We run short piloted flights for visitors at lakeside shows and want our own fleet of saucer-shaped passenger eVTOL aircraft. They will fly from hardstandings and calm fresh water, and travel between sites by trailer.

1. One seat, with a clear view ahead, to the sides and upward. Payload is 150 kg with clothing and baggage.
2. Hover for 0.16 hours with an 80 kg pilot, with one sixth of the charge left.
3. Losing any one battery, lift motor or low-voltage supply must not end controlled hover at full payload.
4. It must float upright at full payload, and stand rain and splash.
5. A 2 m/s touchdown on hard ground must be absorbed. Repair afterwards is acceptable.
6. It must fit a 5.0 m circle and stand no more than 1.9 m high with the door shut.
7. Empty mass no more than 450 kg.
8. The pilot boards from a low step or dock, through an opening at least 450 mm wide that works from both sides. A 150 kg person on the boarding route must not tip the aircraft on land.
9. Batteries are changed without opening the hull, and no battery may weigh over 25 kg.
10. Lift blades must not project beyond the hull's outline.
11. It charges from our 400 V DC, 16 A ground units. Our cockpit displays have VESA 75 mounts.
12. We need 20 aircraft a year. This is a premium product: safety and appearance come before price, but special tooling must be justified.
13. The maker is a light-metal aircraft firm with general forming, cutting, machining, casting, joining, plastics, foam, printing and electronics capacity, and the usual aviation suppliers. It has no laminating room.

The designer's answer:

**What the lift system must carry**

Bought drives and batteries alone weigh 205 kg. My working empty mass is 350 kg, but a metal hull may bring it to about 400 kg. I therefore size the drives for 550 kg all up, or 5,400 N. The other governing loads are:

- a 150 kg person on the rim
- a 2 m/s landing
- hover with one battery dead

**Six ducts, not four**

The cockpit and its frame need everything inside a radius of about 845 mm, and the rim needs about 165 mm outside the ducts.

| Choice | Result | Decision |
|---|---|---|
| Six 1,240 mm ducts, two rotors each | 7.2 m² of duct in a 4.5 m hull; a lost battery raises the mean load by 12/10 | Chosen |
| Four ducts at the full 5 m | 1,490 mm each, 7.0 m²; a lost battery raises the load by 8/6 | Larger, with less reserve |
| Six single rotors | Losing one means stopping its opposite: 6/4 | Motors too heavily loaded |
| Six 4 kWh batteries | 20.6 kg each | Chosen |
| Four batteries, same energy | 31 kg each | Over 25 kg |
| Laminated hull | Could run down the ducts in one piece | No laminating room |
| Pressed aluminium sectors, separate duct walls | Twelve shells and twelve walls | Chosen |

The ducts sit on a 1,465 mm radius. Propellers of 1,218 mm leave 11 mm at the duct collars and 11.9 mm at the walls.

**Power with everything working, and with one battery gone**

Each duct lifts 900 N. Ideal open-rotor power is 900^1.5 / √(2 × 1.225 × 1.21) = 15.7 kW, or 94 kW for six. I allow 151 kW at the batteries, 62% overall. That is about 11 kW a shaft at 2,900 rpm, or 37 N m.

The direct-drive motors are rated at 45 N m and 57 N m peak. Each battery feeds the anticlockwise rotor of one duct and the clockwise rotor of the opposite duct, so its loss leaves lift and yaw balanced. Mean torque becomes 37 × 12/10 = 44 N m, with almost nothing left below the rating. If one motor fails, its partner on the same battery can be stopped to give the same balance.

Peak thrust is estimated at 900 × 57/37 = 1,390 N a duct, 1.5 times the weight; for strength I take 1,470 N. A thrust stand must confirm it.

**A beam through each duct**

Two motors stand back to back on a 100 × 100 × 2 mm tube in 6061-T6. Taken as a cantilever from its post, it sees 1,470 N × 630 mm / 23,500 mm³ = 39 MPa, against a yield of about 276 MPa.

Stiffness is the weak point. With 12 kg at the motors, √(3EI/mL³)/2π gives about 45 Hz, and hover is near 48 Hz. The hull also holds the beam's outer end, which shifts the figure: it has to be worked out that way before release, and the tube's wall changed if it lies near 48 Hz or the blades' 97 Hz. A ground run must then measure vibration before flight.

Each post is two folded cheeks between an upper and a lower ring. The beam is bonded and riveted between them.

**Making ducts from sheet**

The seams run through the duct centres, so each pressing has two half openings. Sheet cannot stretch down the whole duct, so each shell ends in a rounded lip and a short collar. Rolled walls are bonded behind the collars.

Taken as a full ring, the belly edge stretches from a radius of 583.5 to 620.4 mm, or 6.3%. The deck edge stretches 7.5%. Both exceed the 5% elongation guaranteed for 5052-H32 at 0.8 mm, though typical sheet bears about 10%, so the sheet must be bought with a certified elongation above 7.5%, or its edges annealed, and the first pressings need inspection.

**Legs that give way in order**

Six 60 × 2 mm legs splay at 41.5°. Stopping from 2 m/s in 60 mm takes 33 m/s², or 3.4 g; with weight added, 4.4 g.

From about 4.3 g each leg turns on its lower collar and the upper bolt ploughs along a slot narrower than itself. The 10 mm bolt cuts 1.5 mm from an 8.5 mm slot; a 7 mm slot would double the cut and the load, which suits three legs but not six. With the load shared by six legs and no foot friction, bending is 3,865 N × 485 mm / 5,110 mm³ = 367 MPa. That calls for 7075-T6, which yields near 500 MPa.

Under the seat, two 30 × 40 × 3 mm bearers see about 195 MPa at the screw holes (620 N m / 3,175 mm³) in the same landing.

**Afloat**

The bonded hull is the main float. Six foam boxes add about 0.41 m² × 0.12 m × 6 = 0.30 m³. That is a reserve, and cannot alone carry 550 kg if the hull floods. At the 450 kg limit plus payload it needs 0.60 − 0.30 = 0.30 m³ more foam, spread to keep the aircraft upright.

**Getting in from behind**

The door is at the rear of the dome, so the headrest folds back to clear the way. A foam-backed path crosses the rear sector. Its core narrows to 111 mm between two open ducts, which is the price of large rotors. Boarding needs stopped propellers and walk-on covers over both rear ducts; except in flight, the drives must stay off while a cover is on or the door is open.

The feet stand on a 1,265 mm radius. On three legs, a 150 kg person at the worst corner of the path would overturn with 150 × 1.41 = 211 kg m, against 350 × 0.632 = 221 kg m, and elsewhere on the rim the aircraft could tip. Legs on all six posts cure both: 150 × 1.154 = 173 kg m anywhere on the rim, against 350 × 1.096 = 383 kg m.

**Materials and processes**

| Pieces | Material | Process and what it asks |
|---|---|---|
| Deck and belly shells | 5052-H32, 0.8 mm | Pressed; generous radii, short collars |
| Duct walls, rim straps | 5052-H32, 0.8 mm | Laser-cut, rolled; constant radius |
| Cheeks, ribs, floor, covers | 5052-H32, 1 to 3 mm | Laser-cut, folded; straight bends |
| Cockpit walls, hatches, tray | 5052-H32, 1 to 2 mm | Laser-cut flat |
| Rings | 6061-T6, 2.5 mm | Laser-cut, drilled, countersunk |
| Beams, motor mounts | 6061-T6 sections | Sawn, jig-drilled |
| Legs | 7075-T6 tube | Sawn, jig-drilled |
| Nose formers, leg collars | 6061-T6 | Milled |
| Dome, door | Polycarbonate | Vacuum-formed, routed |
| Hinges, stay brackets | PA12 | Powder-printed; no tool for small numbers |
| Floats, walkway | Closed-cell foam | Routed |

At 20 aircraft a year, cutting, sawing and milling need little tooling. The shell presses are the expensive exception.

The dome's 42 M5 screws pass through 8 mm holes, so the plastic can move by 1.5 mm against the metal.

**Two ways to keep control**

Motors, controllers, carbon propellers, batteries, seat, stick and instruments are bought. Two 24 V channels each have a converter, distribution board and CAN bus, and a backup battery covers a dead converter. Three flight computers connect to both. A guarded stop button cuts all drives.

High-voltage and signal leads pass through grommets in 40 mm holes and inside the beams. Each motor has short phase leads from its own controller.

**Building and servicing it**

1. Join the posts to the lower ring in a jig, fit the floor and cockpit walls, then rivet on the upper ring.
2. Fit nose formers, belly shells and legs.
3. Slide the duct walls round the beams, then bond in vents, ribs, floats and walkway.
4. Lay the lamp leads and close the deck.
5. Fit drives, batteries, cockpit and dome. Propellers go on last, after the rotation check.

Batteries come out through six cockpit hatches, once the seat is out of the way. Each motor has its own two through bolts and can be removed alone.

**Check against the brief**

| Need | Verdict |
|---|---|
| 1. Seat, view, 150 kg | Clear dome fitted; seat and bearers to be load-tested; a place for baggage isn't in the model yet and must be added |
| 2. 0.16 h hover | To be tested: 24 × 5/6 / 125 = 0.160 h at 405 kg empty; full payload gives about 0.13 h |
| 3. Single failures | To be tested: 44.8 of 45 N m on average at 405 kg empty. Steering and an off-centre load put some motors above that, so their torque has to be worked out before release, and larger motors fitted if it stays above 45 N m. Loss of each 24 V supply is to be tested too |
| 4. Water and rain | Missed with a flooded hull, which needs 0.30 m³ more foam: where it fits, and whether the aircraft then stays upright, has to be worked out. With a sound hull, to be tested. Take-off from water isn't shown: the lower blades turn about 30 mm above the water line, so spray and blade strikes have to be worked out |
| 5. 2 m/s landing | To be drop-tested; the post then needs repair |
| 6. Size | Met: 4.51 m across (limit 5.0 m), 1.71 m high (limit 1.9 m). Trailer open: the hull can't be parted and is wider than the usual 2.55 m road limit, so the buyer must be asked about wide-load permits |
| 7. Empty mass | To be weighed: 350 to 400 kg expected, and about 5 kg more with six legs and the higher rim. The missing 0.30 m³ of foam adds 18 kg at 60 kg/m³. Past 405 kg, motors and batteries must grow to hold needs 2 and 3; from 423 kg that takes about 4 kg of motors and 14 kg of batteries (26.8 kWh instead of 24), which leaves only 9 kg below the limit |
| 8. Boarding | Width met: 491 mm between the stay brackets (450 mm needed); latch has a handle on each side; the path starts 0.98 m above the ground, so the step's height has to be agreed with the buyer; tipping to be tested on six legs, which hold 383 kg m against 173, as three would leave only 5% in hand. Missed in safety: the walk-on covers, and how their lock tells that one is on or the door is open, have to be worked out |
| 9. Batteries | Mass met: 20.6 kg (limit 25 kg), and the hull's skin stays shut; if they must grow, to about 23 kg, they must be weighed again and still pass the hatches; the seat must come out first, and the way past the controls and out of the door is to be tested |
| 10. Blades | Met in plan: tips reach a radius of 2,074 mm in a 2,250 mm hull. Met in height at rest: at the rim the duct's lip stands at 952 mm and the upper tips at 935 mm, where a deck 20 mm lower would leave them 3 mm above it. The blades' bend under thrust is to be measured against the 17 mm in hand |
| 11. Interfaces | Display met: VESA 75 bracket. Charging not shown until the lead for each aircraft is designed: a full charge needs 454 V, so the lead must have a converter that steps both down and up, as the batteries run from 356 to 454 V. From 400 V and 16 A it gives at most 6,400 / 356 = 18 A, and the socket takes 20 A |
| 12. 20 a year, premium | Not costed; press tools are the main concern: they make two shapes, 120 shells a year of each, and a costing must justify them before release |
| 13. Maker | Met: no laminating; carbon parts are bought |

The model that follows doesn't have a place for baggage, the added foam, the larger motors and batteries that it may call for, or the walk-on covers and the lock that keeps the drives off while a cover is on or the door is open. All of these hold up its release. The charging lead with its converter isn't in the model either; it stays on the ground, but need 11 hangs on it, so it holds up release too.

design.py (build123d, millimetres) builds the pieces and their assembly, and ends with product, the parts list, where each made piece names the folder of its shop programs. Its other words: bodies: what moves as one, the first standing still; joins: how the copies of a body hold; joints: a tree, each at 0 in the pose drawn; after: joints that move first; holds_by: the pair that keeps a setting, or hand, or load; stops: copies that meet at the end of a range; loops: pins that close a linkage; cables: drawn only; order: each copy with the way it comes from, and how far; show: about six seconds of the product at work; along: threaded on before the wire is fixed; carries: the load of its use; yearly: how many are made in a year; spec: the ratings, loads, sizes and flows of such a product; drives: what moves each axis; tools: tool points with their payload; balances: it walks, flies, swims or balances. Part 1 of 4:

FILE: design.py
"""Saucer eVTOL aircraft U450: one seat, six ducts, twelve rotors. The nose points to -y."""
import math
from contextlib import contextmanager
from functools import cache
from typing import NamedTuple

from build123d import *
from build123d import SkipClean

# ---------------------------------------------------------------- sizes

OUTWARD, INWARD, LEFT, RIGHT, ABOVE, BELOW = (1, 0, 0), (-1, 0, 0), (0, 1, 0), (0, -1, 0), (0, 0, 1), (0, 0, -1)

# Hull: six sectors, parted through the middles of the ducts
SECTORS = 6
STEP = 360 / SECTORS
HULL_R = 2250
RIM_Z = 800
FLAT_R = 780  # deck and belly are flat inside this circle
SHELL_IN_R = 690
SKIN = 0.8
BOND = 0.1
SEAM = 1  # the adhesive fills each seam watertight; drawn open
DUCT_AT = 1465
DUCT_R = 620
DUCT_WALL_R = DUCT_R + SKIN + BOND  # each duct has two rolled walls, lapped behind the collars of deck and belly
DUCT_BACK_R = DUCT_WALL_R + SKIN + BOND


class Half(NamedTuple):
    """Deck or belly: its depth from the rim line, the radius of its duct lips, the straight collar that ends each lip,
    and its arcs from the rim inward (radius, slope of the normal at the end)."""
    depth: float
    lip: float
    collar: float
    arcs: tuple


DECK = Half(332, 55, 12, ((95, 52), (520, 76), (3400, 83.5)))  # the rim's lip stands above the upper blade tips
BELLY = Half(300, 30, 20, ((45, 50), (540, 74), (3200, 83.7)))
STRIP_H, STRIP_T, STRIP_HOLE = 16, 4, 6
RIM_STRAP_W, STRIP_CLIP = 32, (8, 26, 5)
LAMP_AT, LAMP_D, LAMP_BODY, LAMP_DEEP = 2000, 100, 70, 40
DRAIN_AT, DRAIN_TURN, DRAIN_D = 830, 5, 20
BELLY_RIVETS = [(x, side * y) for x, y in ((762, 80), (650, 275)) for side in (-1, 1)]
BEAM_PLAY = 1  # in the notches of the duct walls
SEAM_STRAP = (210, 40)
RIB_TABS, RIB_TAB = (910, 1090, 1270, 1450, 1630), (60, 18)
RIB_ENDS, RIB_T = (870, 1700), 1
RIB_LIP = (245, -270)  # top and bottom of the fold that stiffens the inner edge; the leads pass over it
RIB_WINDOWS = ((1030, 220, 420), (1290, 220, 390), (1545, 210, 330))
FOAM_R, FOAM_W, FOAM_H = 2180, 960, 60  # two trays make a sealed float
FOAM_WALL, FOAM_FLOOR = 12, 8

# Walkway from the rim to the door: a core under the deck, on two ribs
WALK_BAY, WALK_W, WALK_T = 1, 400, 18
WALK_STATIONS, WALK_MARGINS = (785, 1500, 2100), (2, 16)  # ends of the two planks; their distance from the duct lips
WALK_RIB_Y, WALK_RIB_T, WALK_KNEE = 35, 20, 200
WALK_WINDOWS = ((1060, 220, 320), (1480, 200, 280))
CHOCK_H, CHOCK_DROP = 220, 26

# Centre frame
RING_IN, RING_OUT, RING_T = 550, 778, 2.5
RING_WINDOW = (610, 90, 320)
SHEET, HEAVY_SHEET = 2, 3
CHEEK_X = (640, 770, 835)  # ends of the flanges, outer edge
CHEEK_FLANGE, CHEEK_LIP = 20, 16
CHEEK_RIVETS, RIVET_V = (653, 688, 723, 758), 12
CHEEK_WINDOWS = ((735, 940, 100), (780, 685, 60))
RIVET_D, RIVET_HOLE, RIVET_HEAD = 4, 4.2, 7.5  # 90 degree heads
WALL_RIVET_Z = (585, 630, 675, 1080)
POWER_WAY, SIGNAL_WAY, WAY_D = (730, 1045), (655, 1072), 40
TUB, TUB_T, TUB_W = 560, 1, 644  # from the centre to a wall; the sealant along its edges is left out
HATCH_Z, HATCH_WINDOW, HATCH, HATCH_T = 876, (460, 310), (504, 356), 1.5  # above the consoles and the water line
HATCH_SCREWS, HATCH_PITCH = (482, 333), 120
SPONGE, HATCH_STANDOFF_H = 4.5, 4  # the hatch seats on its standoffs, which set the squeeze
TUB_WAY_Z, GLAND_D, GLAND_BORE = 594, 32, 16
RUBBER, SQUEEZE = 2, 0.3
BEARER_X, BEARER, BEARER_WALL, BEARER_L = 203, (30, 40), 3, 1180
END_BAYS = (1, 4)  # their walls carry the bearers
CLEAT, CLEAT_L, CLEAT_RIVETS = 20, 110, ((12, 28), (80, 98))  # heights of the rivets in bearer and wall

# Beams
BEAM_W, BEAM_WALL, BEAM_CORNER, BEAM_X = 100, 2, 10, (660, 2110)
BEAM_RISE = 12
ROOT_RIVETS, ROOT_WINDOW = (144, 56), 54
BEAM_WAYS, BEAM_DRAIN = (748, 970), (900, 6)
PLUG_L, PLUG_PROUD, PLUG_WALL, PLUG_FLOOR, PLUG_BOSS = 24, 3, 3, 4, 18
FORMER_T, FORMER_WALL, FORMER_WEB, FORMER_ACCESS = 24, 6, 10, 14

# Drives
PROP_R, PROP_PITCH = 609, 610  # 48 x 24 inch
PROP_HUB_D, PROP_HUB_H = 80, 22
BLADE = ((30, 44, 17), (65, 54, 15), (110, 76, 14), (170, 102, 13), (250, 110, 12), (340, 98, 10), (430, 80, 8), (510, 62, 6), (570, 44, 4), (PROP_R, 20, 2))  # radius, chord, thickness
BLADE_BLEND = 210  # inside this radius the blade flattens into the hub
PROP_PCD, PROP_SPIGOT = 50, 20  # propeller face: 6 x M6 on 50
CAP_D, CAP_T = 70, 4
MOTOR_D, MOTOR_H, MOTOR_BASE_D, MOTOR_BASE_H = 242, 60, 200, 12
MOTOR_PCD, MOTOR_PILOT = 180, 25  # motor face: 4 x M8 on 180, H7 pilot
CORE_R, CORE_Z, CORE_TEETH = (92, 115), (16, 41), 36
BEARING, BEARING_Z = (25, 47, 12), (3, 29)  # 6005
MOUNT, MOUNT_T, MOUNT_L = (25, 40), 4, 150
MOUNT_BOLT_X, MOUNT_BOLT_DROP, SLEEVE_D, SLEEVE_WALL = 60, 26, 12, 1.5
ESC_AT, ESC, ESC_SCREWS, LUG_T = -250, (200, 80, 30), (216, 62), 3
ESC_PORTS = (15, 7)  # heights of inlet and outlet
PROP_TURNS = (20, 110, 75, 160, 130, 40, 35, 125, 160, 70, 5, 95)

# Legs
LEG_POSTS = range(SECTORS)
FOOT_AT, LEG_SPLAY = 1265, 41.5
LEG_D, LEG_WALL = 60, 2
LEG_L, LEG_BOLTS = 870, (732, 852)  # along the leg from the ground
PLOUGH_W, PLOUGH_L = 8.5, 17
COLLAR_W, COLLAR_T = 72, 24
DOUBLER_W, DOUBLER_END, DOUBLER_T = 60, 24, 4
BUNG_AT, LEG_NOTCH_D, LEG_SEAL_T = 70, 70, 6
LEG_SEAL_D, LEG_SEAL_LAP = 96, 3
FOOT, FOOT_T, SOLE_T = (140, 104), 6, 3
SOCKET_D, SOCKET_WALL, SOCKET_L, FOOT_BOLT = 68, 3.5, 70, 50

# Dome and door
DOME_R, DOME_T, DOME_Z = 712, 5, 1000
DOME_ZONES = 10
FLANGE_R, FLANGE_FILLET = 740, 22
DOME_SCREW_R, DOME_SCREWS, DOME_HOLE = 722, 42, 8  # holes leave room for heat
DOOR_TILT, DOOR_W, DOOR_L, DOOR_END_R, DOOR_CORNER = 45, 622, 748, 900, 75
PANE_T, PANE_GAP = 4, 5
PANE_FEET = 569.5  # a small flat under each corner holds it for trimming
SEAL_OUT, SEAL_IN = 5, 11
SEAL_LEDGE, SEAL_SQUEEZE = 6, 1.3
DOOR_OPEN = 80
HINGE_TILT, HINGE_R, HINGE_X, KNUCKLE_R = 13, 721, 60, 7
HINGE_PAD = (184, 13, 50, 6)  # width, near edge, far edge, thickness
HINGE_SCREWS = ((-82, 30), (82, 30))
FORK_W, FORK_GAP, PIVOT_D, PIVOT_HOLE = 26, 12.8, 6, 6.3
PIVOT_L, PIVOT_HEAD, CLIP_AT, CLIP_GROOVE = FORK_W + 3.5, (10, 2), FORK_W + 1, (5, 0.75)  # DIN 6799 groove
STAY_X, STAY_GUIDE, STAY_HEAD = 286, (445, 1150), (450, 1420)  # edge-on beside the black trim
STAY_W, STAY_T, STAY_SLOT = 22, 4, 6.5
STAY_PAD, STAY_PAD_SCREWS, STAY_FOOT, STAY_SCREWS = (48, 56, 12), (278, 17), (24, 110), 40
LATCH_TILT, LATCH_CAM = 73.4, 50
LATCH_HOLE, LATCH_FLATS = 22.5, 20.1  # standard cut-out of a 22 mm quarter-turn latch
AIR_VENTS, AIR_VENT_D = ((-75, -75), (75, -75)), 50  # from the latch, behind the headrest
PANEL_D, PANEL_HOLE, PANEL_NUT, PANEL_NOTCH = 22, 22.4, 29, (3.2, 13)  # IEC 60947-5-1 panel hole

# Seat
SEAT_BOLT_Y, SEAT_RAIL_T = (-140, 130), 4
SEAT_HIP, SEAT_LEAN = (215, 50), 14
SEAT_BACK = ((215, 0), (235, 440), (172, 665), (86, 788))  # half width, height
SEAT_SEAMS = (((255, 590), 170), ((255, 590), 115))  # centre and radius of the bolsters' seams
FOLD_AT, FOLD_ANGLE, FOLD_R, FOLD_X = 550, 90 - SEAT_LEAN, 7, 120  # the headrest folds back on to the sill

# Electrics
PACK_AT, PACK, PACK_STUDS, PACK_FOOT = 688, (135, 380, 260), (84, 410), 5
PACK_SOCKETS = {"near": (0, -130), "far": (0, 130), "control": (-35, 0), "charge in": (35, -50), "charge out": (35, 50)}
SOCKET_H, PORT_H, PACK_HANDLE = 14, 8, (16, 130, 36)
VENT_D, VENT_Z, VENT_HOOD = 30, 205, (46, 60)
VENT_AT, VENT_PIPE, VENT_WALL, VENT_FLANGE = 810, 32, 0.8, 56
VENT_ENDS, BOOT_D, BOOT_L = (-4, 185), 40, 16  # the pipe ends 50 above the water line
COOLER, COOLER_Z, PACK_FAN_Y = (14, 340, 110), 105, -80
FAN, FAN_T, FAN_SCREWS, FAN_BORE, FAN_HUB = 92, 25, 82.5, 88, 37  # 92 mm fan frame
FAN_BAY, FAN_AT, SHUTTER_T, GRILLE_SLOT = 3, (615, 135), 10, 8
PACK_WALL, PACK_LIP, MODULE, MODULES = 3, 4, (119, 88, 180), 4
CONTACTORS, FUSE_AT, MANAGER_AT = ((22, -135), (22, 135)), (-38, -100), (0, 10)
BRANCH_FUSES, RELAY_AT = ((-48, 110), (-30, 110)), (22, -75)
JUNCTION_PORTS = {"pack": ((-10, 0, 0), BELOW), "sensor": ((-12, 60, 34), LEFT), "lamp": ((29, 0, 15), OUTWARD), "strip": ((29, 0, 35), OUTWARD),
                  **{(port, side): ((x, side * 60, z), (0, side, 0)) for port, x, z in (("A", 15, 16), ("B", 15, 34), ("rotor", -12, 12)) for side in (-1, 1)}}
JUNCTION, JUNCTION_SCREWS, BILGE_SENSOR = (58, 120, 50), (-45, 45), (30, 50, 20)
TRUNK_PORTS = [JUNCTION_PORTS[channel, side] for channel in "AB" for side in (-1, 1)]
COUPLING_D, COUPLING_PITCH, COUPLING_L, COUPLING_CORE = 12, 1, 7, 8  # IEC 61076-2 round connector, M12 x 1
TERMINATOR, TERMINATOR_RING = (13, 36), (15, 10)  # across, length
TRUNK_ENDS = {5: ("A", 1), 0: ("B", -1)}  # the bay and the socket where each trunk ends
CONSOLE_X, CONSOLE = 360, (190, 340, 150)
CABLE_COVER_Y, CABLE_COVER, CABLE_COVER_T = 312, (120, 550, 100), 1
HOOD_FOOT, HOOD_SCREWS = 20, (13, 20)  # screws: from the side, from the end
EARTH_FLOOR, EARTH_RING, EARTH_STUD = ((-330, 125), (0, -485)), (610, -200), 12
STICK_Y, STICK_HOLE, STICK_SCREWS = 25, 44, 52
SWITCHES = ((-38, -62), (38, -62), (0, -130), (0, 125))  # key, arming and stop ahead of the stick, clear of the arm; charging socket
GUARD_D, GUARD_H, GUARD_T = 60, 46, 2
CONVERTER, BACKUP, COMPUTER = (70, 130, 45), (60, 130, 60), (30, 90, 28)
CONVERTERS, BACKUP_AT = ((-398, 84), (-398, -84)), (-318, 0)
LUG = 7
TRAY, BUFFERS, BUFFER_H = (150, 330), (124, 310), 15
COMPUTER_X, COMPUTER_Y = (-52.5, -17.5, 17.5, 52.5), -80  # the radio and three computers
BOARD, BOARD_T, BOARD_Y, BOARD_HOLES, STANDOFF_H = (134, 76), 1.6, {"A": 101, "B": 22}, (122, 64), 8
PLUGS = {"converter": (-44, 28), "backup": (-16, 28), "switches": (26, 29),
         **{plug: (x, -26) for plug, x in {"stick": -49, "display": -36, "radio": -23, "computer 1": -8, "computer 2": 8, "computer 3": 24, "trunk": 44}.items()}}
DISPLAY, VESA, DISPLAY_LEAN = (250, 160, 30), 75, 60  # VESA MIS-D 75
BRACKET_W, BRACKET_X, BRACKET_DROP, BRACKET_SCREWS = 160, (535, 625), 160, ((575, -60), (575, 60), (610, 0))
ANTENNA_AT, ANTENNA_BAYS, ANTENNA_HOLE = (645, 150), (0, 5), 12
SILL_AERIAL, BELLY_AERIAL, AERIAL = (645, -150), (595, 0), (24, 28)  # in the nose bay
SENSOR_AT, ALTIMETER_BAY, BILGE_BAY = (595, 80), 4, 2  # in a window of the lower ring, behind a hatch
ALTIMETER, ALTIMETER_D = (56, 100, 17), 50

# Fasteners: clearance holes; heads (across, high, key); lock nuts (across, height of the hexagon, height with the collar)
CLEAR = {3: 3.2, 4: 4.5, 5: 5.5, 6: 6.6, 8: 9, 10: 10.5, 12: 12.5}
PITCH = {3: 0.5, 4: 0.7, 5: 0.8, 6: 1, 8: 1.25, 10: 1.5, 12: 1.75, PANEL_D: 1.5, GLAND_D: 1.5}
CAP_HEAD = {3: (5.5, 3, 2.5), 4: (7, 4, 3), 6: (10, 6, 5), 8: (13, 8, 6), 10: (16, 10, 8), 12: (18, 12, 10)}
BUTTON_HEAD = {5: (9.5, 2.75, 3)}
LOCK_NUT = {4: (7, 3.2, 5), 5: (8, 4.7, 6.2), 6: (10, 5.2, 7), 8: (13, 6.8, 9.2), 10: (16, 8.4, 11.4)}
CLINCH = {4: (7.9, 5.4), 5: (8.7, 6.4)}  # body, hole
STANDOFF_HOLE = 4.2
INSERT = (6, 8)  # M5: across, length
RIVET_NUT_HOLE, RIVET_NUT_HEAD, RIVET_NUT = {4: 6, 8: 11}, {4: 0.8, 8: 1.5}, {4: (9, 10), 8: (16, 19)}  # head across, length
DOME_RIVETS = {"Root rivet": (6.4, SHEET + BEAM_WALL), "Wall rivet": (4.8, TUB_T + SHEET),
               "Bearer rivet": (4.8, SHEET + BEARER_WALL), "Belly rivet": (4, SKIN + RING_T)}  # diameter, grip
WASHER_D, WASHER_T = 14, 2
FRICTION_WASHER, WAVE_T = (6.4, 12, 1.6), 0.5
GROMMET = (32, 46, 2, 2.2)  # bore, across, panel, lip

# Levels
BELLY_Z, DECK_Z = RIM_Z - BELLY.depth, RIM_Z + DECK.depth
FRAME_LOW, FRAME_HIGH = BELLY_Z + SKIN + RING_T, DECK_Z - SKIN - RING_T
SILL_Z = FRAME_HIGH + RING_T
TUB_Z = FRAME_LOW + BEARER[1]
FLOOR_Z = TUB_Z + SHEET
FLANGE_Z = DECK_Z + RUBBER - SQUEEZE
BEAM_Z, BEAM_FACE = RIM_Z + BEAM_RISE, BEAM_W / 2

UP = (Align.CENTER, Align.CENTER, Align.MIN)
DOWN = (Align.CENTER, Align.CENTER, Align.MAX)
CUT, KEEP = Mode.SUBTRACT, Mode.INTERSECT


# ---------------------------------------------------------------- geometry

def sin(angle):
    return math.sin(math.radians(angle))


def cos(angle):
    return math.cos(math.radians(angle))


def polar(radius, angle):
    return Vector(radius * cos(angle), radius * sin(angle))


def arc(centre, radius, start, end):
    return Edge.make_three_point_arc(*[centre + polar(radius, a) for a in (start, (start + end) / 2, end)])


def lines(*points):
    return [Edge.make_line(p, q) for p, q in zip(points, points[1:])]


def grid(width, length, x=0, y=0):
    return [(x + i * width / 2, y + j * length / 2) for i in (-1, 1) for j in (-1, 1)]


def bolt_circle(diameter, count=6, start=30):
    return [tuple(polar(diameter / 2, start + 360 * k / count))[:2] for k in range(count)]


def spot(place, x=0, y=0, z=0):
    return (place * Pos(x, y, z)).position


def way(place, x=0, y=0, z=1):
    return spot(place, x, y, z) - place.position


def frame(origin, x_dir, z_dir):
    return Plane(origin, x_dir, z_dir).location


def drill(holes):
    """Through holes along z: (x, y, diameter)."""
    return [Solid.make_cylinder(d / 2, 400, Plane((x, y, -200))) for x, y, d in holes]


def sized(points, diameter):
    return [(x, y, diameter) for x, y in points]


def rivet_hole(rivet):
    return DOME_RIVETS[rivet][0] + 0.15


def rod(diameter, start, along, length):
    return Solid.make_cylinder(diameter / 2, length, Plane(start, z_dir=along))


FLIP = Rot(180, 0, 0)
POSTS = [Rot(0, 0, STEP * k) for k in range(SECTORS)]  # x runs out along a beam
BAYS = [Rot(0, 0, STEP * (k + 0.5)) for k in range(SECTORS)]  # x runs out between two ducts
NOSE = BAYS[4]
MID = Pos(0, 0, RIM_Z)
DOME_CENTRE = Pos(0, 0, DOME_Z)
DOOR, HINGE, LATCH = (Rot(-tilt, 0, 0) for tilt in (DOOR_TILT, HINGE_TILT, LATCH_TILT))
HINGE_AT = spot(DOME_CENTRE * HINGE, z=HINGE_R)
STAY_EYE = Vector(0, STAY_HEAD[0], STAY_HEAD[1] - DOME_Z)
STAY_FEET = {side: Pos(side * STAY_X, STAY_GUIDE[0] + STAY_FOOT[1] / 2, SILL_Z) * Rot(0, 0, 90 - 90 * side) for side in (1, -1)}
DOME_HOLES = bolt_circle(2 * DOME_SCREW_R, DOME_SCREWS, 0)
SECTOR_HOLES = [(x, y) for x, y in bolt_circle(2 * DOME_SCREW_R, DOME_SCREWS, STEP / 2) if x > DOME_SCREW_R * cos(STEP / 2) - 1]
HATCH_HOLES = [*((n * HATCH_PITCH / 2, side * HATCH_SCREWS[1] / 2) for n in (-3, -1, 1, 3) for side in (-1, 1)),
               *((side * HATCH_SCREWS[0] / 2, n * HATCH_PITCH) for n in (-1, 0, 1) for side in (-1, 1))]
WALL_WAY = (0, TUB_WAY_Z - HATCH_Z)
JUNCTION_HOLES = [(y, SIGNAL_WAY[1] - HATCH_Z) for y in JUNCTION_SCREWS]
SEAT_BOLTS = [(x, y) for x in (-BEARER_X, BEARER_X) for y in SEAT_BOLT_Y]


# ---------------------------------------------------------------- sheet metal

class Flange(NamedTuple):
    """Bent up from an edge of a sheet that lies on z = 0, to the right of start > end.
    legs: (angle, straight length); holes: (leg, along the edge, past the bend, diameter)."""
    start: tuple
    end: tuple
    legs: tuple
    holes: tuple = ()


def bend_radius(thickness):
    return math.ceil(thickness)


def knee(thickness):
    """Outside radius of a bend."""
    return bend_radius(thickness) + thickness


def flange(edge, thickness):
    along = Vector(edge.end) - Vector(edge.start)
    side = Plane(edge.start, along.cross(Vector(0, 0, 1)), -along)
    under, over, holes, point, heading = [], [], [], Vector(0, 0), 0
    for leg, (angle, length) in enumerate(edge.legs):
        radius = bend_radius(thickness) + thickness if angle > 0 else -bend_radius(thickness)
        centre, end = point + polar(radius, heading + 90), heading + angle
        for skin, r in ((over, radius - thickness), (under, radius)):
            root = centre + polar(r, end - 90)
            skin += [arc(centre, r, heading - 90, end - 90), Edge.make_line(root, root + polar(length, end))]
        holes += [side * rod(d, root + polar(v, end) - polar(1, end + 90) - Vector(0, 0, u), polar(1, end + 90), thickness + 2)
                  for on, u, v, d in edge.holes if on == leg]
        point, heading = root + polar(length, end), end
    section = Face(Wire([*under, *over, *lines((0, 0), (0, thickness)), *lines(under[-1] @ 1, over[-1] @ 1)]))
    return Solid.extrude(side * section, along) - holes


# ---------------------------------------------------------------- hull

@cache
def hull_line(half, inset):
    """The section of deck or belly from the rim line to the flat, inset from the outside."""
    starts = [0, *(end for _, end in half.arcs)]
    rise = lambda arcs: sum((polar(r, b) - polar(r, a) for (r, b), a in zip(arcs, starts)), Vector())
    crown = (HULL_R + rise(half.arcs).X - FLAT_R) / cos(starts[-1])
    arcs = [*half.arcs, (crown, 90)]
    edges = lines((HULL_R - inset, 0), (HULL_R - inset, half.depth - rise(arcs).Y))
    for (radius, end), start in zip(arcs, starts):
        edges.append(arc(edges[-1] @ 1 - polar(radius - inset, start), radius - inset, start, end))
    return edges


def hull_point(half, inset, radius):
    """Height and outward normal of the section at a radius."""
    edge = next(e for e in hull_line(half, inset) if (e @ 1).X <= radius)
    run = radius - edge.arc_center.X
    height = math.sqrt(edge.radius ** 2 - run ** 2)
    return edge.arc_center.Y + height, Vector(run, 0, height).normalized()


def hull_section(half, inset, inner):
    edges = hull_line(half, inset)
    return Face(Wire([*edges, *lines(edges[-1] @ 1, (inner, half.depth - inset), (inner, 0), edges[0] @ 0)]))


@cache
def sector(half, inset, inner, span=STEP + 1):
    """One sector of deck or belly as a solid, a little wider than from seam to seam."""
    with BuildPart() as body:
        revolve(Rot(0, 0, -span / 2) * (Plane.XZ * hull_section(half, inset, inner)), Axis.Z, span)
        for side in (-1, 1):
            with Locations(Location(polar(DUCT_AT, side * STEP / 2), side * (STEP / 2 + 90))):
                Cylinder(DUCT_R + inset, 3 * half.depth, mode=CUT)
        walls = [f for f in body.faces().filter_by(GeomType.CYLINDER) if abs(f.center().Y) > 100]
        fillet([e for f in walls for e in f.edges() if min(v.Z for v in e.vertices()) > 1], half.lip - inset)
    return body.part


def lip_height(half, x):
    """From the rim line to where a lip runs into the duct, at x outward of the duct's axis."""
    mouth = DUCT_R + half.lip
    return hull_point(half, half.lip, math.sqrt(DUCT_AT ** 2 + mouth ** 2 + 2 * DUCT_AT * mouth * x / DUCT_WALL_R))[0]


def throat_outline(half):
    """A duct from the rim line to its lip, seen across the beam."""
    lip = Edge.make_spline([(x, lip_height(half, x)) for x in ((DUCT_BACK_R + 1) * cos(turn) for turn in range(0, 181, 5))])
    return Face(Wire([lip, *lines(lip @ 1, ((lip @ 1).X, 0), ((lip @ 0).X, 0), lip @ 0)]))


def throats(half):
    """The two ducts of a sector, from the edge of their collars to past the rim line."""
    with BuildPart() as throat:
        extrude(Plane.XZ * throat_outline(half), DUCT_AT, both=True)
        Cylinder(DUCT_BACK_R, 3 * half.depth, mode=KEEP)
    return [Rot(0, 0, side * STEP / 2) * Pos(DUCT_AT, 0, -half.collar) * throat.part for side in (-1, 1)]


def piercings(half):
    """Round holes in a shell: diameter, point, direction."""
    if half is DECK:
        return [(CLEAR[6], Vector(x, y, DECK.depth), Vector(0, 0, 1)) for x, y in SECTOR_HOLES]
    height, normal = hull_point(BELLY, 0, LAMP_AT)
    upright = [(*tuple(polar(DRAIN_AT, DRAIN_TURN))[:2], DRAIN_D), (VENT_AT, 0, VENT_PIPE + 1), *sized(BELLY_RIVETS, rivet_hole("Belly rivet"))]
    return [(LAMP_BODY + 1, Vector(LAMP_AT, 0, height), normal), *((d, Vector(x, y, BELLY.depth), Vector(0, 0, 1)) for x, y, d in upright)]


LEG_WAY = Vector(-sin(LEG_SPLAY), 0, -cos(LEG_SPLAY))
LEG_NOTCH_AT = Vector(FOOT_AT, 0, RIM_Z) + LEG_WAY * (BELLY_Z / cos(LEG_SPLAY))


def round_leg(diameter):
    return rod(diameter, LEG_NOTCH_AT - LEG_WAY * LEG_SEAL_D, LEG_WAY, 2 * LEG_SEAL_D)


def make_leg_seal():
    """Fills the notch round a leg, and laps on to the outside of the belly as a collar."""
    centre = Vector(-DUCT_R - BELLY.lip, BELLY.depth - BELLY.lip)
    with BuildPart() as seal:
        for inner, outer, across in ((BELLY.lip - LEG_SEAL_T, BELLY.lip + 1, LEG_NOTCH_D), (BELLY.lip, BELLY.lip + LEG_SEAL_LAP, LEG_SEAL_D)):
            with BuildPart():
                with BuildSketch(Plane((DUCT_AT, 0, 0), OUTWARD, RIGHT)):
                    with Locations(centre):
                        for radius, mode in ((outer, Mode.ADD), (inner, CUT)):
                            with Locations((radius, radius)):
                                RectangleRounded(2 * (LEG_D + radius), 2 * (LEG_D + radius), radius, align=Align.MAX, mode=mode)
                revolve(axis=Axis((DUCT_AT, 0, 0), ABOVE))
                add(round_leg(across), mode=KEEP)
        add(round_leg(LEG_D), mode=CUT)
    return seal.part


def shell(half):
    """A leg passes each seam of the belly."""
    with BuildPart() as skin:
        add(sector(half, 0, SHELL_IN_R))
        add(sector(half, SKIN, SHELL_IN_R - 10), mode=CUT)
        for side in (-1, 1):
            split(bisect_by=Plane((0, 0, 0), z_dir=polar(1, side * (STEP / 2 - 90))).offset(SEAM / 2))
        split(bisect_by=Plane.XY.offset(SEAM / 2))
        add([rod(d, point - along * 10, along, 20) for d, point, along in [*piercings(half), (STRIP_HOLE, Vector(HULL_R, 0), Vector(1, 0))]], mode=CUT)
        add(throats(half), mode=CUT)
        if half is BELLY:
            add([Rot(0, 0, side * STEP / 2) * round_leg(LEG_NOTCH_D) for side in (-1, 1)], mode=CUT)
    return skin.part


def make_deck_shell():
    return shell(DECK)


def make_belly_shell():
    return shell(BELLY)


def make_belly_pan():
    with BuildPart() as pan:
        Cylinder(SHELL_IN_R - SEAM, SKIN, align=UP)
        with Locations(spot(BAYS[ALTIMETER_BAY], *SENSOR_AT)):
            Hole(ALTIMETER_D / 2 + 0.2)
        with Locations(spot(NOSE, *BELLY_AERIAL)):
            Hole(ANTENNA_HOLE / 2)
    return pan.part


# Rolled from sheet, the strap over the rim's butt joint and the duct walls: inside radius, width, angle
RIM_STRAP = (HULL_R + BOND, RIM_STRAP_W, STEP - math.degrees(SEAM / HULL_R))
DUCT_WALL = (DUCT_WALL_R, 2 * DECK.depth, 180 - math.degrees(SEAM / DUCT_R))
# The notches round the beams lie above the water line; their sealant is left out
BEAM_NOTCH = (BEAM_W + 2 * BEAM_PLAY, BEAM_W + 2 * BEAM_PLAY, BEAM_CORNER + BEAM_PLAY)
STRIP_R = RIM_STRAP[0] + SKIN


def hoop(radius, width, angle, thickness=SKIN):
    with BuildPart() as band:
        with BuildSketch(Plane.XZ.rotated((0, 0, -angle / 2))):
            with Locations((radius + thickness / 2, 0)):
                Rectangle(thickness, width)
        revolve(axis=Axis.Z, revolution_arc=angle)
    return band.part


def make_rim_strap():
    with BuildPart() as strap:
        add(hoop(*RIM_STRAP))
        add(rod(STRIP_HOLE, (0, 0, 0), OUTWARD, 2 * HULL_R), mode=CUT)
    return strap.part


def make_left_duct_wall():
    """Half a duct, from the belly's lip to the deck's, with a notch for the beam in each end."""
    with BuildPart() as wall:
        with BuildSketch(Plane.XZ):
            add(throat_outline(DECK))
            add(throat_outline(BELLY).mirror(Plane.XZ))
        extrude(amount=DUCT_AT, dir=LEFT)
        add(hoop(*DUCT_WALL), rotation=(0, 0, 90), mode=KEEP)
        with BuildSketch(Plane.YZ):
            with Locations((0, BEAM_RISE)):
                RectangleRounded(*BEAM_NOTCH)
        extrude(amount=DUCT_AT, both=True, mode=CUT)
    return wall.part


def make_right_duct_wall():
    return mirror(make_left_duct_wall(), Plane.XZ)


def make_seam_strap():
    with BuildPart() as strap:
        with BuildSketch():
            RectangleRounded(*SEAM_STRAP, 3)
        extrude(amount=SKIN)
    return strap.part


def make_light_strip():
    return hoop(STRIP_R, STRIP_H, STEP - 0.1, STRIP_T)


def make_strip_clip():
    """Holds the ends of two light strips at a seam."""
    with BuildPart() as clip:
        Box(*STRIP_CLIP, align=UP)
        fillet(clip.edges().filter_by(Axis.X).group_by(Axis.Z)[-1], 3)
        Box(STRIP_CLIP[0], STRIP_H + 2 * BOND, STRIP_T, align=UP, mode=CUT)
    return clip.part


def make_lamp_bezel():
    with BuildPart() as bezel:
        Cylinder(LAMP_D / 2, 5, align=UP)
        chamfer(bezel.edges().sort_by(Axis.Z)[-1], 3.5)
        Cylinder(LAMP_BODY / 2, LAMP_DEEP, align=DOWN)
        with Locations((0, 0, 2)):
            Cylinder(LAMP_BODY / 2, 3, align=UP, mode=CUT)
            Cone(8, LAMP_BODY / 2 - 4, 25, align=DOWN, mode=CUT)  # reflector
    return bezel.part


def make_lamp_lens():
    with BuildPart() as lens:
        with BuildSketch(Plane.XZ):
            with BuildLine():
                Polyline((0, 11), (0, 2), (LAMP_BODY / 2, 2), (LAMP_BODY / 2, 5))
                TangentArc((0, 11), (LAMP_BODY / 2, 5), tangent=(1, 0))
            make_face()
        revolve(axis=Axis.Z)
    return lens.part


def make_drain_plug():
    with BuildPart() as plug:
        Cylinder(18, 3, align=UP)
        Box(18, 4, 10, align=UP)
        Cylinder((DRAIN_D + SQUEEZE) / 2, SKIN, align=DOWN)
        with Locations((0, 0, -SKIN)):
            Cone(DRAIN_D / 2 - 1, DRAIN_D / 2 + 1.5, 11, align=DOWN)  # barb
    return plug.part


def rib_tabs():
    inset = SKIN + knee(RIB_T) + BOND / 2
    edge = lambda half, x, sign: (x, sign * hull_point(half, inset, x)[0])
    reach, legs = RIB_TAB[0] / 2, ((90, RIB_TAB[1]),)
    return [*(Flange(edge(BELLY, x - reach, -1), edge(BELLY, x + reach, -1), legs) for x in RIB_TABS),
            Flange((RIB_ENDS[1], -FOAM_H), (RIB_ENDS[1], FOAM_H), ((90, 40),)),
            *(Flange(edge(DECK, x + reach, 1), edge(DECK, x - reach, 1), legs) for x in RIB_TABS[::-1])]


def rib_flanges():
    return [*rib_tabs(), Flange(*((RIB_ENDS[0], z) for z in RIB_LIP), ((90, RIB_TAB[1]),))]


def make_rib():
    tabs = rib_tabs()
    with BuildPart() as rib:
        with BuildSketch():
            Polygon(*(p for tab in tabs for p in tab[:2]), (RIB_ENDS[0], tabs[-1].end[1] - 10), (RIB_ENDS[0], tabs[0].start[1] + 10), align=None)
            for x, width, height in RIB_WINDOWS:
                with Locations((x, 15)):
                    SlotOverall(height, width, rotation=90, mode=CUT)
        extrude(amount=RIB_T)
        add([flange(edge, RIB_T) for edge in rib_flanges()])
    return rib.part


def float_outline(inset):
    with BuildSketch() as outline:
        Circle(FOAM_R - inset)
        with Locations((RIB_ENDS[1] + knee(RIB_T) + inset, 0)):
            Rectangle(FOAM_R, FOAM_W - 2 * inset, align=(Align.MIN, Align.CENTER), mode=KEEP)
        with Locations(polar(DUCT_AT, -STEP / 2), polar(DUCT_AT, STEP / 2)):
            Circle(DUCT_BACK_R + inset, mode=CUT)
    return outline.face()


def make_buoyancy_block():
    with BuildPart() as block:
        extrude(float_outline(0), FOAM_H, ABOVE)
        with BuildSketch(Plane.XY.offset(FOAM_FLOOR)) as cells:
            add(float_outline(FOAM_WALL))
            Rectangle(2 * FOAM_R, FOAM_WALL, mode=CUT)
            fillet(cells.vertices(), 20)
        extrude(amount=FOAM_H, mode=CUT)
    return block.part


WALK_LINE = [Vector(x, 0, hull_point(DECK, SKIN + BOND, x)[0] - WALK_T) for x in WALK_STATIONS]
PLANKS = [frame(start, end - start, (end - start).cross(Vector(LEFT))) for start, end in zip(WALK_LINE, WALK_LINE[1:])]
NECK = polar(DUCT_AT, STEP / 2) - Vector(0, DUCT_BACK_R)  # where two ducts come closest


def make_walkway_plank(n):
    """Flat below, and shaped to the deck above."""
    with BuildPart() as plank:
        with BuildSketch():
            Rectangle((WALK_LINE[n + 1] - WALK_LINE[n]).length, WALK_W, align=(Align.MIN, Align.CENTER))
            with Locations([polar(DUCT_AT, side * STEP / 2) - Vector(WALK_STATIONS[n], 0) for side in (-1, 1)]):
                Circle(DUCT_R + DECK.lip + WALK_MARGINS[n], mode=CUT)
        extrude(amount=FOAM_H)
        deck = Solid.revolve(Rot(0, 0, -STEP / 2) * (Plane.XZ * hull_section(DECK, SKIN + BOND, SHELL_IN_R)), STEP, Axis.Z)
        add(PLANKS[n].inverse() * deck, mode=KEEP)
    return plank.part


def make_walkway_rib():
    """Stands on the belly, and reaches out over the float."""
    near, far = RIB_ENDS[0], RIB_ENDS[1] + knee(RIB_T)
    with BuildPart() as rib:
        with BuildSketch() as outline:
            add(hull_section(BELLY, SKIN + BOND, SHELL_IN_R).mirror(Plane.XZ))
            with Locations(((near + far) / 2, 0)):
                Rectangle(far - near, 2 * BELLY.depth, mode=KEEP)
            Polygon((near, WALK_KNEE), (near, 0), (far, 0), (far, FOAM_H), (WALK_STATIONS[-1], FOAM_H), *((p.X, p.Z) for p in WALK_LINE[::-1]), align=None)
            fillet(outline.vertices().sort_by_distance((near, WALK_KNEE))[0], 30)
            with Locations((far + 3, FOAM_H - 3)):
                Circle(8, mode=CUT)  # relief for the float's edge
            for x, width, height in WALK_WINDOWS:
                with Locations((x, -15)):
                    SlotOverall(height, width, rotation=90, mode=CUT)
        extrude(amount=WALK_RIB_T, dir=ABOVE)
    return rib.part


def make_walkway_chock():
    """Hangs a walkway rib on a duct wall."""
    with BuildPart() as chock:
        Box(CHOCK_H, NECK.Y - WALK_RIB_Y - WALK_RIB_T, WALK_RIB_T, align=UP)
    return chock.part


def make_vent_pipe():
    """Leads a pack's vent gas out through the belly."""
    with BuildPart() as pipe:
        with Locations((0, 0, VENT_ENDS[0])):
            add(sleeve(VENT_PIPE - 2 * VENT_WALL, VENT_PIPE, VENT_ENDS[1] - VENT_ENDS[0]))
    return pipe.part


def make_vent_flange():
    return sleeve(VENT_PIPE + BOND, VENT_FLANGE, VENT_WALL)


FORMER_X = BEAM_X[1] + PLUG_PROUD


def make_nose_former():
    """Fills the rim at a seam: both sectors are bonded to it, and it holds the beam's outer end."""
    inset = SKIN + BOND
    wall_x, notch = DUCT_AT + DUCT_R + inset, BEAM_W + 10
    with BuildPart() as former:
        with BuildSketch() as outline:
            add(hull_section(DECK, inset, SHELL_IN_R))
            add(hull_section(BELLY, inset, SHELL_IN_R).mirror(Plane.XZ))
            split(bisect_by=Plane.YZ.offset(wall_x))
            for half, end in ((BELLY, 0), (DECK, -1)):
                fillet(outline.vertices().group_by(Axis.X)[0].sort_by(Axis.Y)[end], half.lip - inset)
            split(bisect_by=Plane.YZ.offset(DUCT_AT + DUCT_BACK_R))  # seat of the duct walls
        extrude(amount=FORMER_T)
        with BuildSketch():
            add(Face(outline.face().outer_wire().offset_2d(-FORMER_WALL)))
            with Locations((wall_x, BEAM_RISE)):
                RectangleRounded(2 * (FORMER_X + FORMER_WEB - wall_x), notch + 2 * FORMER_WALL, FORMER_WEB, mode=CUT)
            for rounding in (-7, 7):
                offset(amount=rounding)
            with Locations((wall_x, BEAM_RISE)):
                RectangleRounded(2 * (FORMER_X - wall_x), notch, 6.5)
        extrude(amount=FORMER_T, mode=CUT)
        add(rod(CLEAR[8], (wall_x, BEAM_RISE, FORMER_T / 2), (1, 0, 0), 60), mode=CUT)
        add(rod(FORMER_ACCESS, (HULL_R, BEAM_RISE, FORMER_T / 2), (-1, 0, 0), 20), mode=CUT)
    return former.part


# ---------------------------------------------------------------- centre frame

KNEE = knee(SHEET)
CHEEK_IN = (TUB + TUB_T + KNEE - (BEAM_FACE + KNEE) * sin(STEP / 2)) / cos(STEP / 2)
CHEEK_WAYS, ROOT_HOLES = (POWER_WAY, SIGNAL_WAY), grid(*ROOT_RIVETS, BEAM_WAYS[0], BEAM_Z)
WALL_RIVET_Y = CHEEK_IN * sin(STEP / 2) - (BEAM_FACE + KNEE) * cos(STEP / 2) - RIVET_V
WALL_HOLES = [(side * WALL_RIVET_Y, z - HATCH_Z) for side in (-1, 1) for z in WALL_RIVET_Z]
CLEAT_HOLES = [(x + side * (BEARER[0] / 2 + RIVET_V), FRAME_LOW + z - HATCH_Z) for x in (-BEARER_X, BEARER_X) for side in (-1, 1) for z in CLEAT_RIVETS[1]]
BELLY_HOLES = [tuple(spot(bay, *p))[:2] for bay in BAYS for p in BELLY_RIVETS]
CABIN_FAN, FAN_HOLES = BAYS[FAN_BAY] * Pos(*FAN_AT), grid(FAN_SCREWS, FAN_SCREWS)
LEG_POINTS = [(FOOT_AT - s * sin(LEG_SPLAY), s * cos(LEG_SPLAY)) for s in LEG_BOLTS]
RIVETS = [tuple(spot(post, x, side * (BEAM_FACE + KNEE + RIVET_V)))[:2] for post in POSTS for side in (-1, 1) for x in CHEEK_RIVETS]
STUDS = [tuple(spot(bay, *p))[:2] for bay in BAYS for p in grid(*PACK_STUDS, PACK_AT)]
STAY_EAR = STAY_T / 2 + FRICTION_WASHER[2]  # from the middle of a stay
STAY_FOOT_HOLES = [(STAY_EAR + knee(HEAVY_SHEET) + STAY_FOOT[0] / 2, side * STAY_SCREWS / 2) for side in (-1, 1)]
STAY_HOLES = [tuple(spot(at, *p))[:2] for at in STAY_FEET.values() for p in STAY_FOOT_HOLES]
RING_EARTH = tuple(spot(NOSE, *EARTH_RING))[:2]
BRACKET_HOLES = [tuple(spot(NOSE, *p))[:2] for p in BRACKET_SCREWS]
RING_NUTS = DOME_HOLES + STAY_HOLES + BRACKET_HOLES


def cheek_flanges():
    low, high, (near, far, edge) = FRAME_LOW + KNEE, FRAME_HIGH - KNEE, CHEEK_X
    return [Flange((near, low), (far, low), ((90, CHEEK_FLANGE),), tuple((0, x - near, RIVET_V, RIVET_HOLE) for x in CHEEK_RIVETS)),
            Flange((edge, low + 55), (edge, high - 55), ((90, CHEEK_LIP),)),
            Flange((far, high), (near, high), ((90, CHEEK_FLANGE),), tuple((0, far - x, RIVET_V, RIVET_HOLE) for x in CHEEK_RIVETS)),
            Flange((CHEEK_IN, high - 30), (CHEEK_IN, low + 30), ((90 - STEP / 2, CHEEK_FLANGE),),
                   tuple((0, high - 30 - z, RIVET_V, rivet_hole("Wall rivet")) for z in WALL_RIVET_Z))]


def make_right_cheek():
    """One side of a post: it takes the beam and a leg's collars, and is riveted to both rings and a tub wall."""
    flanges = cheek_flanges()
    with BuildPart() as cheek:
        with BuildSketch():
            Polygon(*(p for edge in flanges for p in edge[:2]), align=None)
            with Locations(Vector(LEG_POINTS[1]) - polar(PLOUGH_L / 2, LEG_SPLAY)):
                SlotCenterToCenter(PLOUGH_L, PLOUGH_W, LEG_SPLAY, mode=CUT)
        extrude(amount=SHEET)
        add(drill([*sized(ROOT_HOLES, rivet_hole("Root rivet")), (BEAM_WAYS[0], BEAM_Z, ROOT_WINDOW), (*LEG_POINTS[0], CLEAR[12]),
                   (*LEG_POINTS[1], CLEAR[10]), *sized(CHEEK_WAYS, WAY_D), *CHEEK_WINDOWS]), mode=CUT)
        add([flange(edge, SHEET) for edge in flanges])
    return cheek.part


def make_left_cheek():
    return mirror(make_right_cheek(), Plane.XZ)

def ring(holes):
    """The rivets are sunk into the face at z = RING_T, which the skin lies on."""
    with BuildPart() as plate:
        with BuildSketch():
            Circle(RING_OUT)
            Circle(RING_IN, mode=CUT)
        extrude(amount=RING_T)
        add(drill(holes), mode=CUT)
        with Locations([(x, y, RING_T) for x, y in RIVETS]):
            CounterSinkHole(RIVET_HOLE / 2, RIVET_HEAD / 2, 2 * RING_T, 90)
    return plate.part


def make_lower_ring():
    with BuildPart() as plate:
        add(ring([*sized(STUDS, 8), *sized(BELLY_HOLES, rivet_hole("Belly rivet")), (RING_EARTH[0], -RING_EARTH[1], 6)]))
        with BuildSketch():
            with PolarLocations(RING_WINDOW[0], SECTORS, STEP / 2):
                RectangleRounded(*RING_WINDOW[1:], 30)
            with PolarLocations(RING_OUT - 7 + LEG_NOTCH_D / 2, len(LEG_POSTS)):
                Circle(LEG_NOTCH_D / 2)
        extrude(amount=RING_T, mode=CUT)
    return plate.part


def make_upper_ring():
    antennas = [tuple(p)[:2] for p in (*(spot(BAYS[k], *ANTENNA_AT) for k in ANTENNA_BAYS), spot(NOSE, *SILL_AERIAL))]
    with BuildPart() as plate:
        add(ring(sized(RING_NUTS, CLINCH[5][1]) + sized(antennas, ANTENNA_HOLE)))
        with BuildSketch(CABIN_FAN):  # grille
            for y in (n * (GRILLE_SLOT + 3) for n in range(-3, 4)):
                with Locations((0, y)):
                    SlotOverall(math.sqrt(FAN_BORE ** 2 - 4 * y ** 2), GRILLE_SLOT)
            with Locations(FAN_HOLES):
                Circle(CLEAR[4] / 2)
        extrude(amount=RING_T, mode=CUT)
    return plate.part


BEARER_HOLES = [(end * (TUB + TUB_T + RIVET_V), z - BEARER[1] / 2) for end in (-1, 1) for z in CLEAT_RIVETS[0]]


def make_floor_bearer():
    width, height = BEARER
    with BuildPart() as bearer:
        Box(width, BEARER_L, height)
        Box(width - 2 * BEARER_WALL, BEARER_L, height - 2 * BEARER_WALL, mode=CUT)
        add([rod(RIVET_NUT_HOLE[8], (0, y, 0), ABOVE, height) for y in SEAT_BOLT_Y], mode=CUT)
        add([rod(rivet_hole("Bearer rivet"), (-width, y, z), OUTWARD, 2 * width) for y, z in BEARER_HOLES], mode=CUT)
    return bearer.part


def make_bearer_cleat():
    """Ties the end of a bearer to the tub wall. With both legs drilled alike, it serves left and right."""
    with BuildPart() as cleat:
        with BuildSketch():
            Rectangle(CLEAT, SHEET, align=Align.MIN)
            Rectangle(SHEET, CLEAT, align=Align.MIN)
        extrude(amount=CLEAT_L)
        add([rod(rivet_hole("Wall rivet"), (RIVET_V, RIVET_V, z), along, CLEAT) for pair in CLEAT_RIVETS for z in pair for along in (INWARD, RIGHT)], mode=CUT)
    return cleat.part


def hood_screws(size):
    return grid(size[0] + 2 * HOOD_SCREWS[0], size[1] - 2 * HOOD_SCREWS[1])


def lugs(size, x=0, y=0):
    return [(x, y + side * (size[1] / 2 + LUG)) for side in (-1, 1)]


CONSOLE_HOLES = [(x + side * CONSOLE_X, y) for side in (-1, 1) for x, y in hood_screws(CONSOLE)]
COVER_HOLES = [(x, CABLE_COVER_Y + y) for y, x in hood_screws(CABLE_COVER)]
SUPPLY_HOLES = [*(p for at in CONVERTERS for p in lugs(CONVERTER, *at)), *lugs(BACKUP, *BACKUP_AT)]
BUFFER_HOLES = grid(*BUFFERS, CONSOLE_X)
FLOOR_NUTS = CONSOLE_HOLES + COVER_HOLES + SUPPLY_HOLES + BUFFER_HOLES
BOARD_STANDOFFS = [p for y in BOARD_Y.values() for p in grid(*BOARD_HOLES, 0, y)]
COMPUTER_HOLES = [p for x in COMPUTER_X for p in lugs(COMPUTER, x, COMPUTER_Y)]


def floor_flanges():
    reach = TUB_W / 2 - 12
    return [Flange(*(tuple(spot(bay, TUB - KNEE, y))[:2] for y in (-reach, reach)), ((90, 18),)) for bay in BAYS]


def make_cockpit_floor():
    flanges = floor_flanges()
    with BuildPart() as floor:
        with BuildSketch():
            Polygon(*(p for edge in flanges for p in edge[:2]), align=None)
        extrude(amount=SHEET)
        add(drill([*sized(SEAT_BOLTS, RIVET_NUT_HOLE[8] + 0.5), *sized(FLOOR_NUTS, CLINCH[4][1]), *sized(EARTH_FLOOR, 6)]), mode=CUT)
        add([flange(edge, SHEET) for edge in flanges])
    return floor.part


def make_tub_wall(rivets):
    with BuildPart() as wall:
        with BuildSketch():
            with Locations((0, (TUB_Z + FRAME_HIGH) / 2 - HATCH_Z)):
                RectangleRounded(TUB_W, FRAME_HIGH - TUB_Z - 2, 2)
            RectangleRounded(*HATCH_WINDOW, 10, mode=CUT)
        extrude(amount=TUB_T)
        add(drill([*sized(HATCH_HOLES, STANDOFF_HOLE), *sized(rivets, rivet_hole("Wall rivet")), *sized(JUNCTION_HOLES, CLEAR[4]), (*WALL_WAY, GLAND_D + 0.3)]), mode=CUT)
    return wall.part


def make_service_hatch():
    with BuildPart() as hatch:
        with BuildSketch():
            RectangleRounded(*HATCH, 25)
        extrude(amount=HATCH_T)
        add(drill(sized(HATCH_HOLES, CLEAR[3] + 0.4)), mode=CUT)
    return hatch.part


def make_hatch_gasket():
    with BuildPart() as gasket:
        with BuildSketch():
            RectangleRounded(*HATCH, 25)
            RectangleRounded(*HATCH_WINDOW, 10, mode=CUT)
        extrude(amount=SPONGE)
        add(drill(sized(HATCH_HOLES, STANDOFF_HOLE + 0.8)), mode=CUT)
    return gasket.part


# ---------------------------------------------------------------- beams and drives

SLEEVES = grid(2 * MOUNT_BOLT_X, BEAM_W - 2 * MOUNT_BOLT_DROP, DUCT_AT)
BEAM_HOLES = [*((x, 0, WAY_D) for x in BEAM_WAYS), *sized(SLEEVES, SLEEVE_D + BOND), *sized(grid(*ROOT_RIVETS, BEAM_WAYS[0]), rivet_hole("Root rivet"))]
MOTOR_HOLES, ESC_HOLES = bolt_circle(MOTOR_PCD, 4, 45), grid(*ESC_SCREWS, ESC_AT)
MOUNT_HOLES = [(x, y - BEAM_FACE) for x, y in MOTOR_HOLES[:2]]
PLUG_W = BEAM_W - 2 * (BEAM_WALL + BOND)


def make_beam():
    with BuildPart() as beam:
        with BuildSketch(Plane.YZ.offset(BEAM_X[0])):
            RectangleRounded(BEAM_W, BEAM_W, BEAM_CORNER)
            RectangleRounded(BEAM_W - 2 * BEAM_WALL, BEAM_W - 2 * BEAM_WALL, BEAM_CORNER - BEAM_WALL, mode=CUT)
        extrude(amount=BEAM_X[1] - BEAM_X[0])
        add([rod(d, (x, -BEAM_W, z), LEFT, 2 * BEAM_W) for x, z, d in BEAM_HOLES], mode=CUT)
        add(drill([(DUCT_AT, 0, MOTOR_PILOT), *((DUCT_AT + x, y, RIVET_NUT_HOLE[4]) for x, y in ESC_HOLES)]), mode=CUT)
        add(rod(BEAM_DRAIN[1], (BEAM_DRAIN[0], 0, 0), BELOW, BEAM_W), mode=CUT)
    return beam.part


def make_beam_sleeve():
    """Keeps a mount bolt from crushing the beam."""
    return sleeve(SLEEVE_D - 2 * SLEEVE_WALL, SLEEVE_D, BEAM_W)


def make_beam_plug():
    """Slides in the beam until it is bonded, so that the jig alone sets the former's radius."""
    with BuildPart() as plug:
        with BuildSketch():
            RectangleRounded(PLUG_W, PLUG_W, BEAM_CORNER)
        extrude(amount=PLUG_L)
        chamfer(plug.edges().group_by(Axis.Z)[-1], 1)
        with BuildSketch(Plane.XY.offset(PLUG_FLOOR)):
            RectangleRounded(PLUG_W - 2 * PLUG_WALL, PLUG_W - 2 * PLUG_WALL, BEAM_CORNER)
            Circle(PLUG_BOSS / 2, mode=CUT)
        extrude(amount=PLUG_L, mode=CUT)
        Hole(8 / 2)
    return plug.part


def make_motor_mount():
    """Two of these angles are screwed under a motor; they straddle the beam, flush with its face."""
    with BuildPart() as mount:
        with BuildSketch(Plane.YZ):
            Rectangle(MOUNT[0], MOUNT_T, align=Align.MIN)
            Rectangle(MOUNT_T, MOUNT[1], align=Align.MIN)
        extrude(amount=MOUNT_L / 2, both=True)
        add(drill(sized(MOUNT_HOLES, CLEAR[8])), mode=CUT)
        add([rod(CLEAR[8], (side * MOUNT_BOLT_X, 0, MOUNT_BOLT_DROP), LEFT, MOUNT_T) for side in (-1, 1)], mode=CUT)
    return mount.part


def make_motor_stator():
    """Four-armed base, lead outlet, bearing tube, spokes and toothed core."""
    with BuildPart() as stator:
        Cylinder(MOTOR_PILOT / 2 - 0.02, 3, align=DOWN)
        chamfer(stator.edges().sort_by(Axis.Z)[0], 0.5)
        with BuildSketch():
            for turn in (-45, 45):
                SlotOverall(MOTOR_BASE_D, 22, turn)
            Rectangle(BEAM_W, BEAM_FACE)
        extrude(amount=MOTOR_BASE_H)
        add(drill(sized(MOTOR_HOLES, 8)), mode=CUT)
        Cylinder(BEARING[1] / 2 + 5, BEARING_Z[1] + BEARING[2], align=UP)
        with BuildSketch(Plane.XY.offset(CORE_Z[0])):
            Circle(CORE_R[1])
            with PolarLocations(CORE_R[1], CORE_TEETH, 180 / CORE_TEETH):
                Rectangle(2 * (CORE_R[1] - CORE_R[0] - 5), 9, mode=CUT)
            Circle(CORE_R[0], mode=CUT)
            with PolarLocations(CORE_R[0] / 2 + 1, 6):
                Rectangle(CORE_R[0], 5)
        extrude(amount=CORE_Z[1] - CORE_Z[0])
        with Locations((0, 0, 2)):
            Cylinder(BEARING[1] / 2 - 2, MOTOR_H, align=UP, mode=CUT)
        with Locations([(0, 0, z) for z in BEARING_Z]):
            Cylinder(BEARING[1] / 2, BEARING[2], align=UP, mode=CUT)
    return stator.part


def make_motor_winding():
    with BuildPart() as winding:
        with BuildSketch(Plane.XY.offset(CORE_Z[0] - 3), Plane.XY.offset(CORE_Z[1])):
            Circle(CORE_R[1] - 2)
            Circle(CORE_R[0] + 6, mode=CUT)
        extrude(amount=3)
        with BuildSketch(Plane.XY.offset(CORE_Z[0])):
            with PolarLocations(CORE_R[1] - 9.5, CORE_TEETH, 180 / CORE_TEETH):
                Rectangle(14, 8)
        extrude(amount=CORE_Z[1] - CORE_Z[0])
    return winding.part


def make_motor_rotor():
    """Magnet bell with its spokes, shaft and propeller boss."""
    lid, bore = CORE_Z[1] + 4, CORE_R[1] + 0.8
    with BuildPart() as rotor:
        with BuildSketch(Plane.XZ):
            Polygon((0, BEARING_Z[0]), (BEARING[0] / 2, BEARING_Z[0]), (BEARING[0] / 2, BEARING_Z[1] + BEARING[2]), (15, BEARING_Z[1] + BEARING[2]),
                    (15, CORE_Z[1] + 1), (CAP_D / 2, CORE_Z[1] + 1), (CAP_D / 2, lid), (bore, lid), (bore, CORE_Z[0] - 1),
                    (MOTOR_D / 2, CORE_Z[0] - 1), (MOTOR_D / 2, lid + 1), (MOTOR_D / 2 - 3, lid + 4), (CAP_D / 2, lid + 4), (CAP_D / 2, MOTOR_H),
                    (PROP_SPIGOT / 2 - 0.03, MOTOR_H), (PROP_SPIGOT / 2 - 0.03, MOTOR_H + 9), (PROP_SPIGOT / 2 - 1, MOTOR_H + 10), (0, MOTOR_H + 10), align=None)
        revolve(axis=Axis.Z)
        with BuildSketch(Plane.XY.offset(lid)) as vents:
            with PolarLocations(0, 8):
                Polygon((46, -9), (104, -33), (104, 33), (46, 9), align=None)
            fillet(vents.vertices(), 6)
        extrude(amount=4, mode=CUT)
        add(drill(sized(bolt_circle(PROP_PCD), 6)), mode=CUT)
    return rotor.part


def sleeve(bore, outside, length):
    with BuildPart() as tube:
        Cylinder(outside / 2, length, align=UP)
        Hole(bore / 2)
    return tube.part


def make_bearing_inner_ring():
    return sleeve(BEARING[0], 32, BEARING[2])


def make_bearing_outer_ring():
    return sleeve(32.1, BEARING[1], BEARING[2])


def blade_section(radius, chord, thickness, hand):
    angle = math.degrees(math.atan(PROP_PITCH / (2 * math.pi * max(radius, BLADE_BLEND))))
    angle *= min(1, (radius - BLADE[0][0]) / (BLADE_BLEND - BLADE[0][0])) ** 0.7
    foil = ((-0.55, -0.2), (-0.25, 0.25), (0.1, 0.5), (0.35, 0.28), (0.45, -0.15), (0.35, -0.45), (0.1, -0.5), (-0.25, -0.42), (-0.55, -0.3))
    points = [polar(u * chord, angle) + polar(v * thickness, angle + 90) for u, v in foil]
    points = [Vector(radius, hand * p.X, p.Y) for p in points]
    return Wire([Edge.make_spline(points, parameters=list(range(len(points)))), *lines(points[-1], points[0])])


def propeller(hand):
    """hand 1 lifts when it turns anticlockwise, seen from above."""
    blade = Solid.make_loft([blade_section(*row, hand) for row in BLADE])
    with BuildPart() as prop:
        Cylinder(PROP_HUB_D / 2, PROP_HUB_H, rotation=(0, 0, 90))
        with PolarLocations(0, 2):
            add(blade)
        add(drill([(0, 0, PROP_SPIGOT), *sized(bolt_circle(PROP_PCD), CLEAR[6])]), mode=CUT)
    return prop.part


def make_ccw_propeller():
    return propeller(1)


def make_cw_propeller():
    return propeller(-1)


def make_hub_plate():
    with BuildPart() as plate:
        Cylinder(CAP_D / 2, CAP_T, align=UP)
        add(drill([(0, 0, PROP_SPIGOT), *sized(bolt_circle(PROP_PCD), CLEAR[6])]), mode=CUT)
    return plate.part


def make_motor_controller():
    length, width, height = ESC
    with BuildPart() as case:
        Box(ESC_SCREWS[0] + 14, width, LUG_T, align=UP)
        fillet(case.edges().filter_by(Axis.Z), 6)
        Box(length, width, height, align=UP)
        with Locations((0, 0, height)):
            with GridLocations(12, 0, 16, 1):
                Box(8, width, 8, align=DOWN, mode=CUT)  # cooling fins
        add(rod(22, (-length / 2, 0, ESC_PORTS[0]), INWARD, PORT_H))  # keyed socket for supply and CAN
        with Locations((length / 2, 0, ESC_PORTS[1])):
            Box(2 * PORT_H, 42, 10)  # keyed socket for phases and sensors
        add(drill(sized(grid(*ESC_SCREWS), CLEAR[4])), mode=CUT)
    return case.part


# ---------------------------------------------------------------- legs

FOOT_TOP = SOLE_T + FOOT_T
LEG_START = FOOT_TOP / cos(LEG_SPLAY)


def mitred_tube(diameter, wall, end, holes):
    """Along z from where the leg's axis meets the ground; cut to stand on the foot."""
    with BuildPart() as tube:
        with BuildSketch(Plane.XY.offset(-diameter)):
            Circle(diameter / 2)
            Circle(diameter / 2 - wall, mode=CUT)
        extrude(amount=end + diameter)
        split(bisect_by=Plane((0, 0, LEG_START), z_dir=(sin(LEG_SPLAY), 0, cos(LEG_SPLAY))))
        add([rod(d, (0, -diameter, z), (0, 1, 0), 2 * diameter) for z, d in holes], mode=CUT)
    return tube.part


SOCKET_HOLES = [(FOOT_BOLT, CLEAR[6])]
LEG_HOLES = SOCKET_HOLES + [(LEG_BOLTS[1], CLEAR[10])]


def make_landing_leg():
    return mitred_tube(LEG_D, LEG_WALL, LEG_L, LEG_HOLES)


def make_foot_socket():
    return mitred_tube(SOCKET_D, SOCKET_WALL, SOCKET_L, SOCKET_HOLES)


FOOT_DRAIN = 6
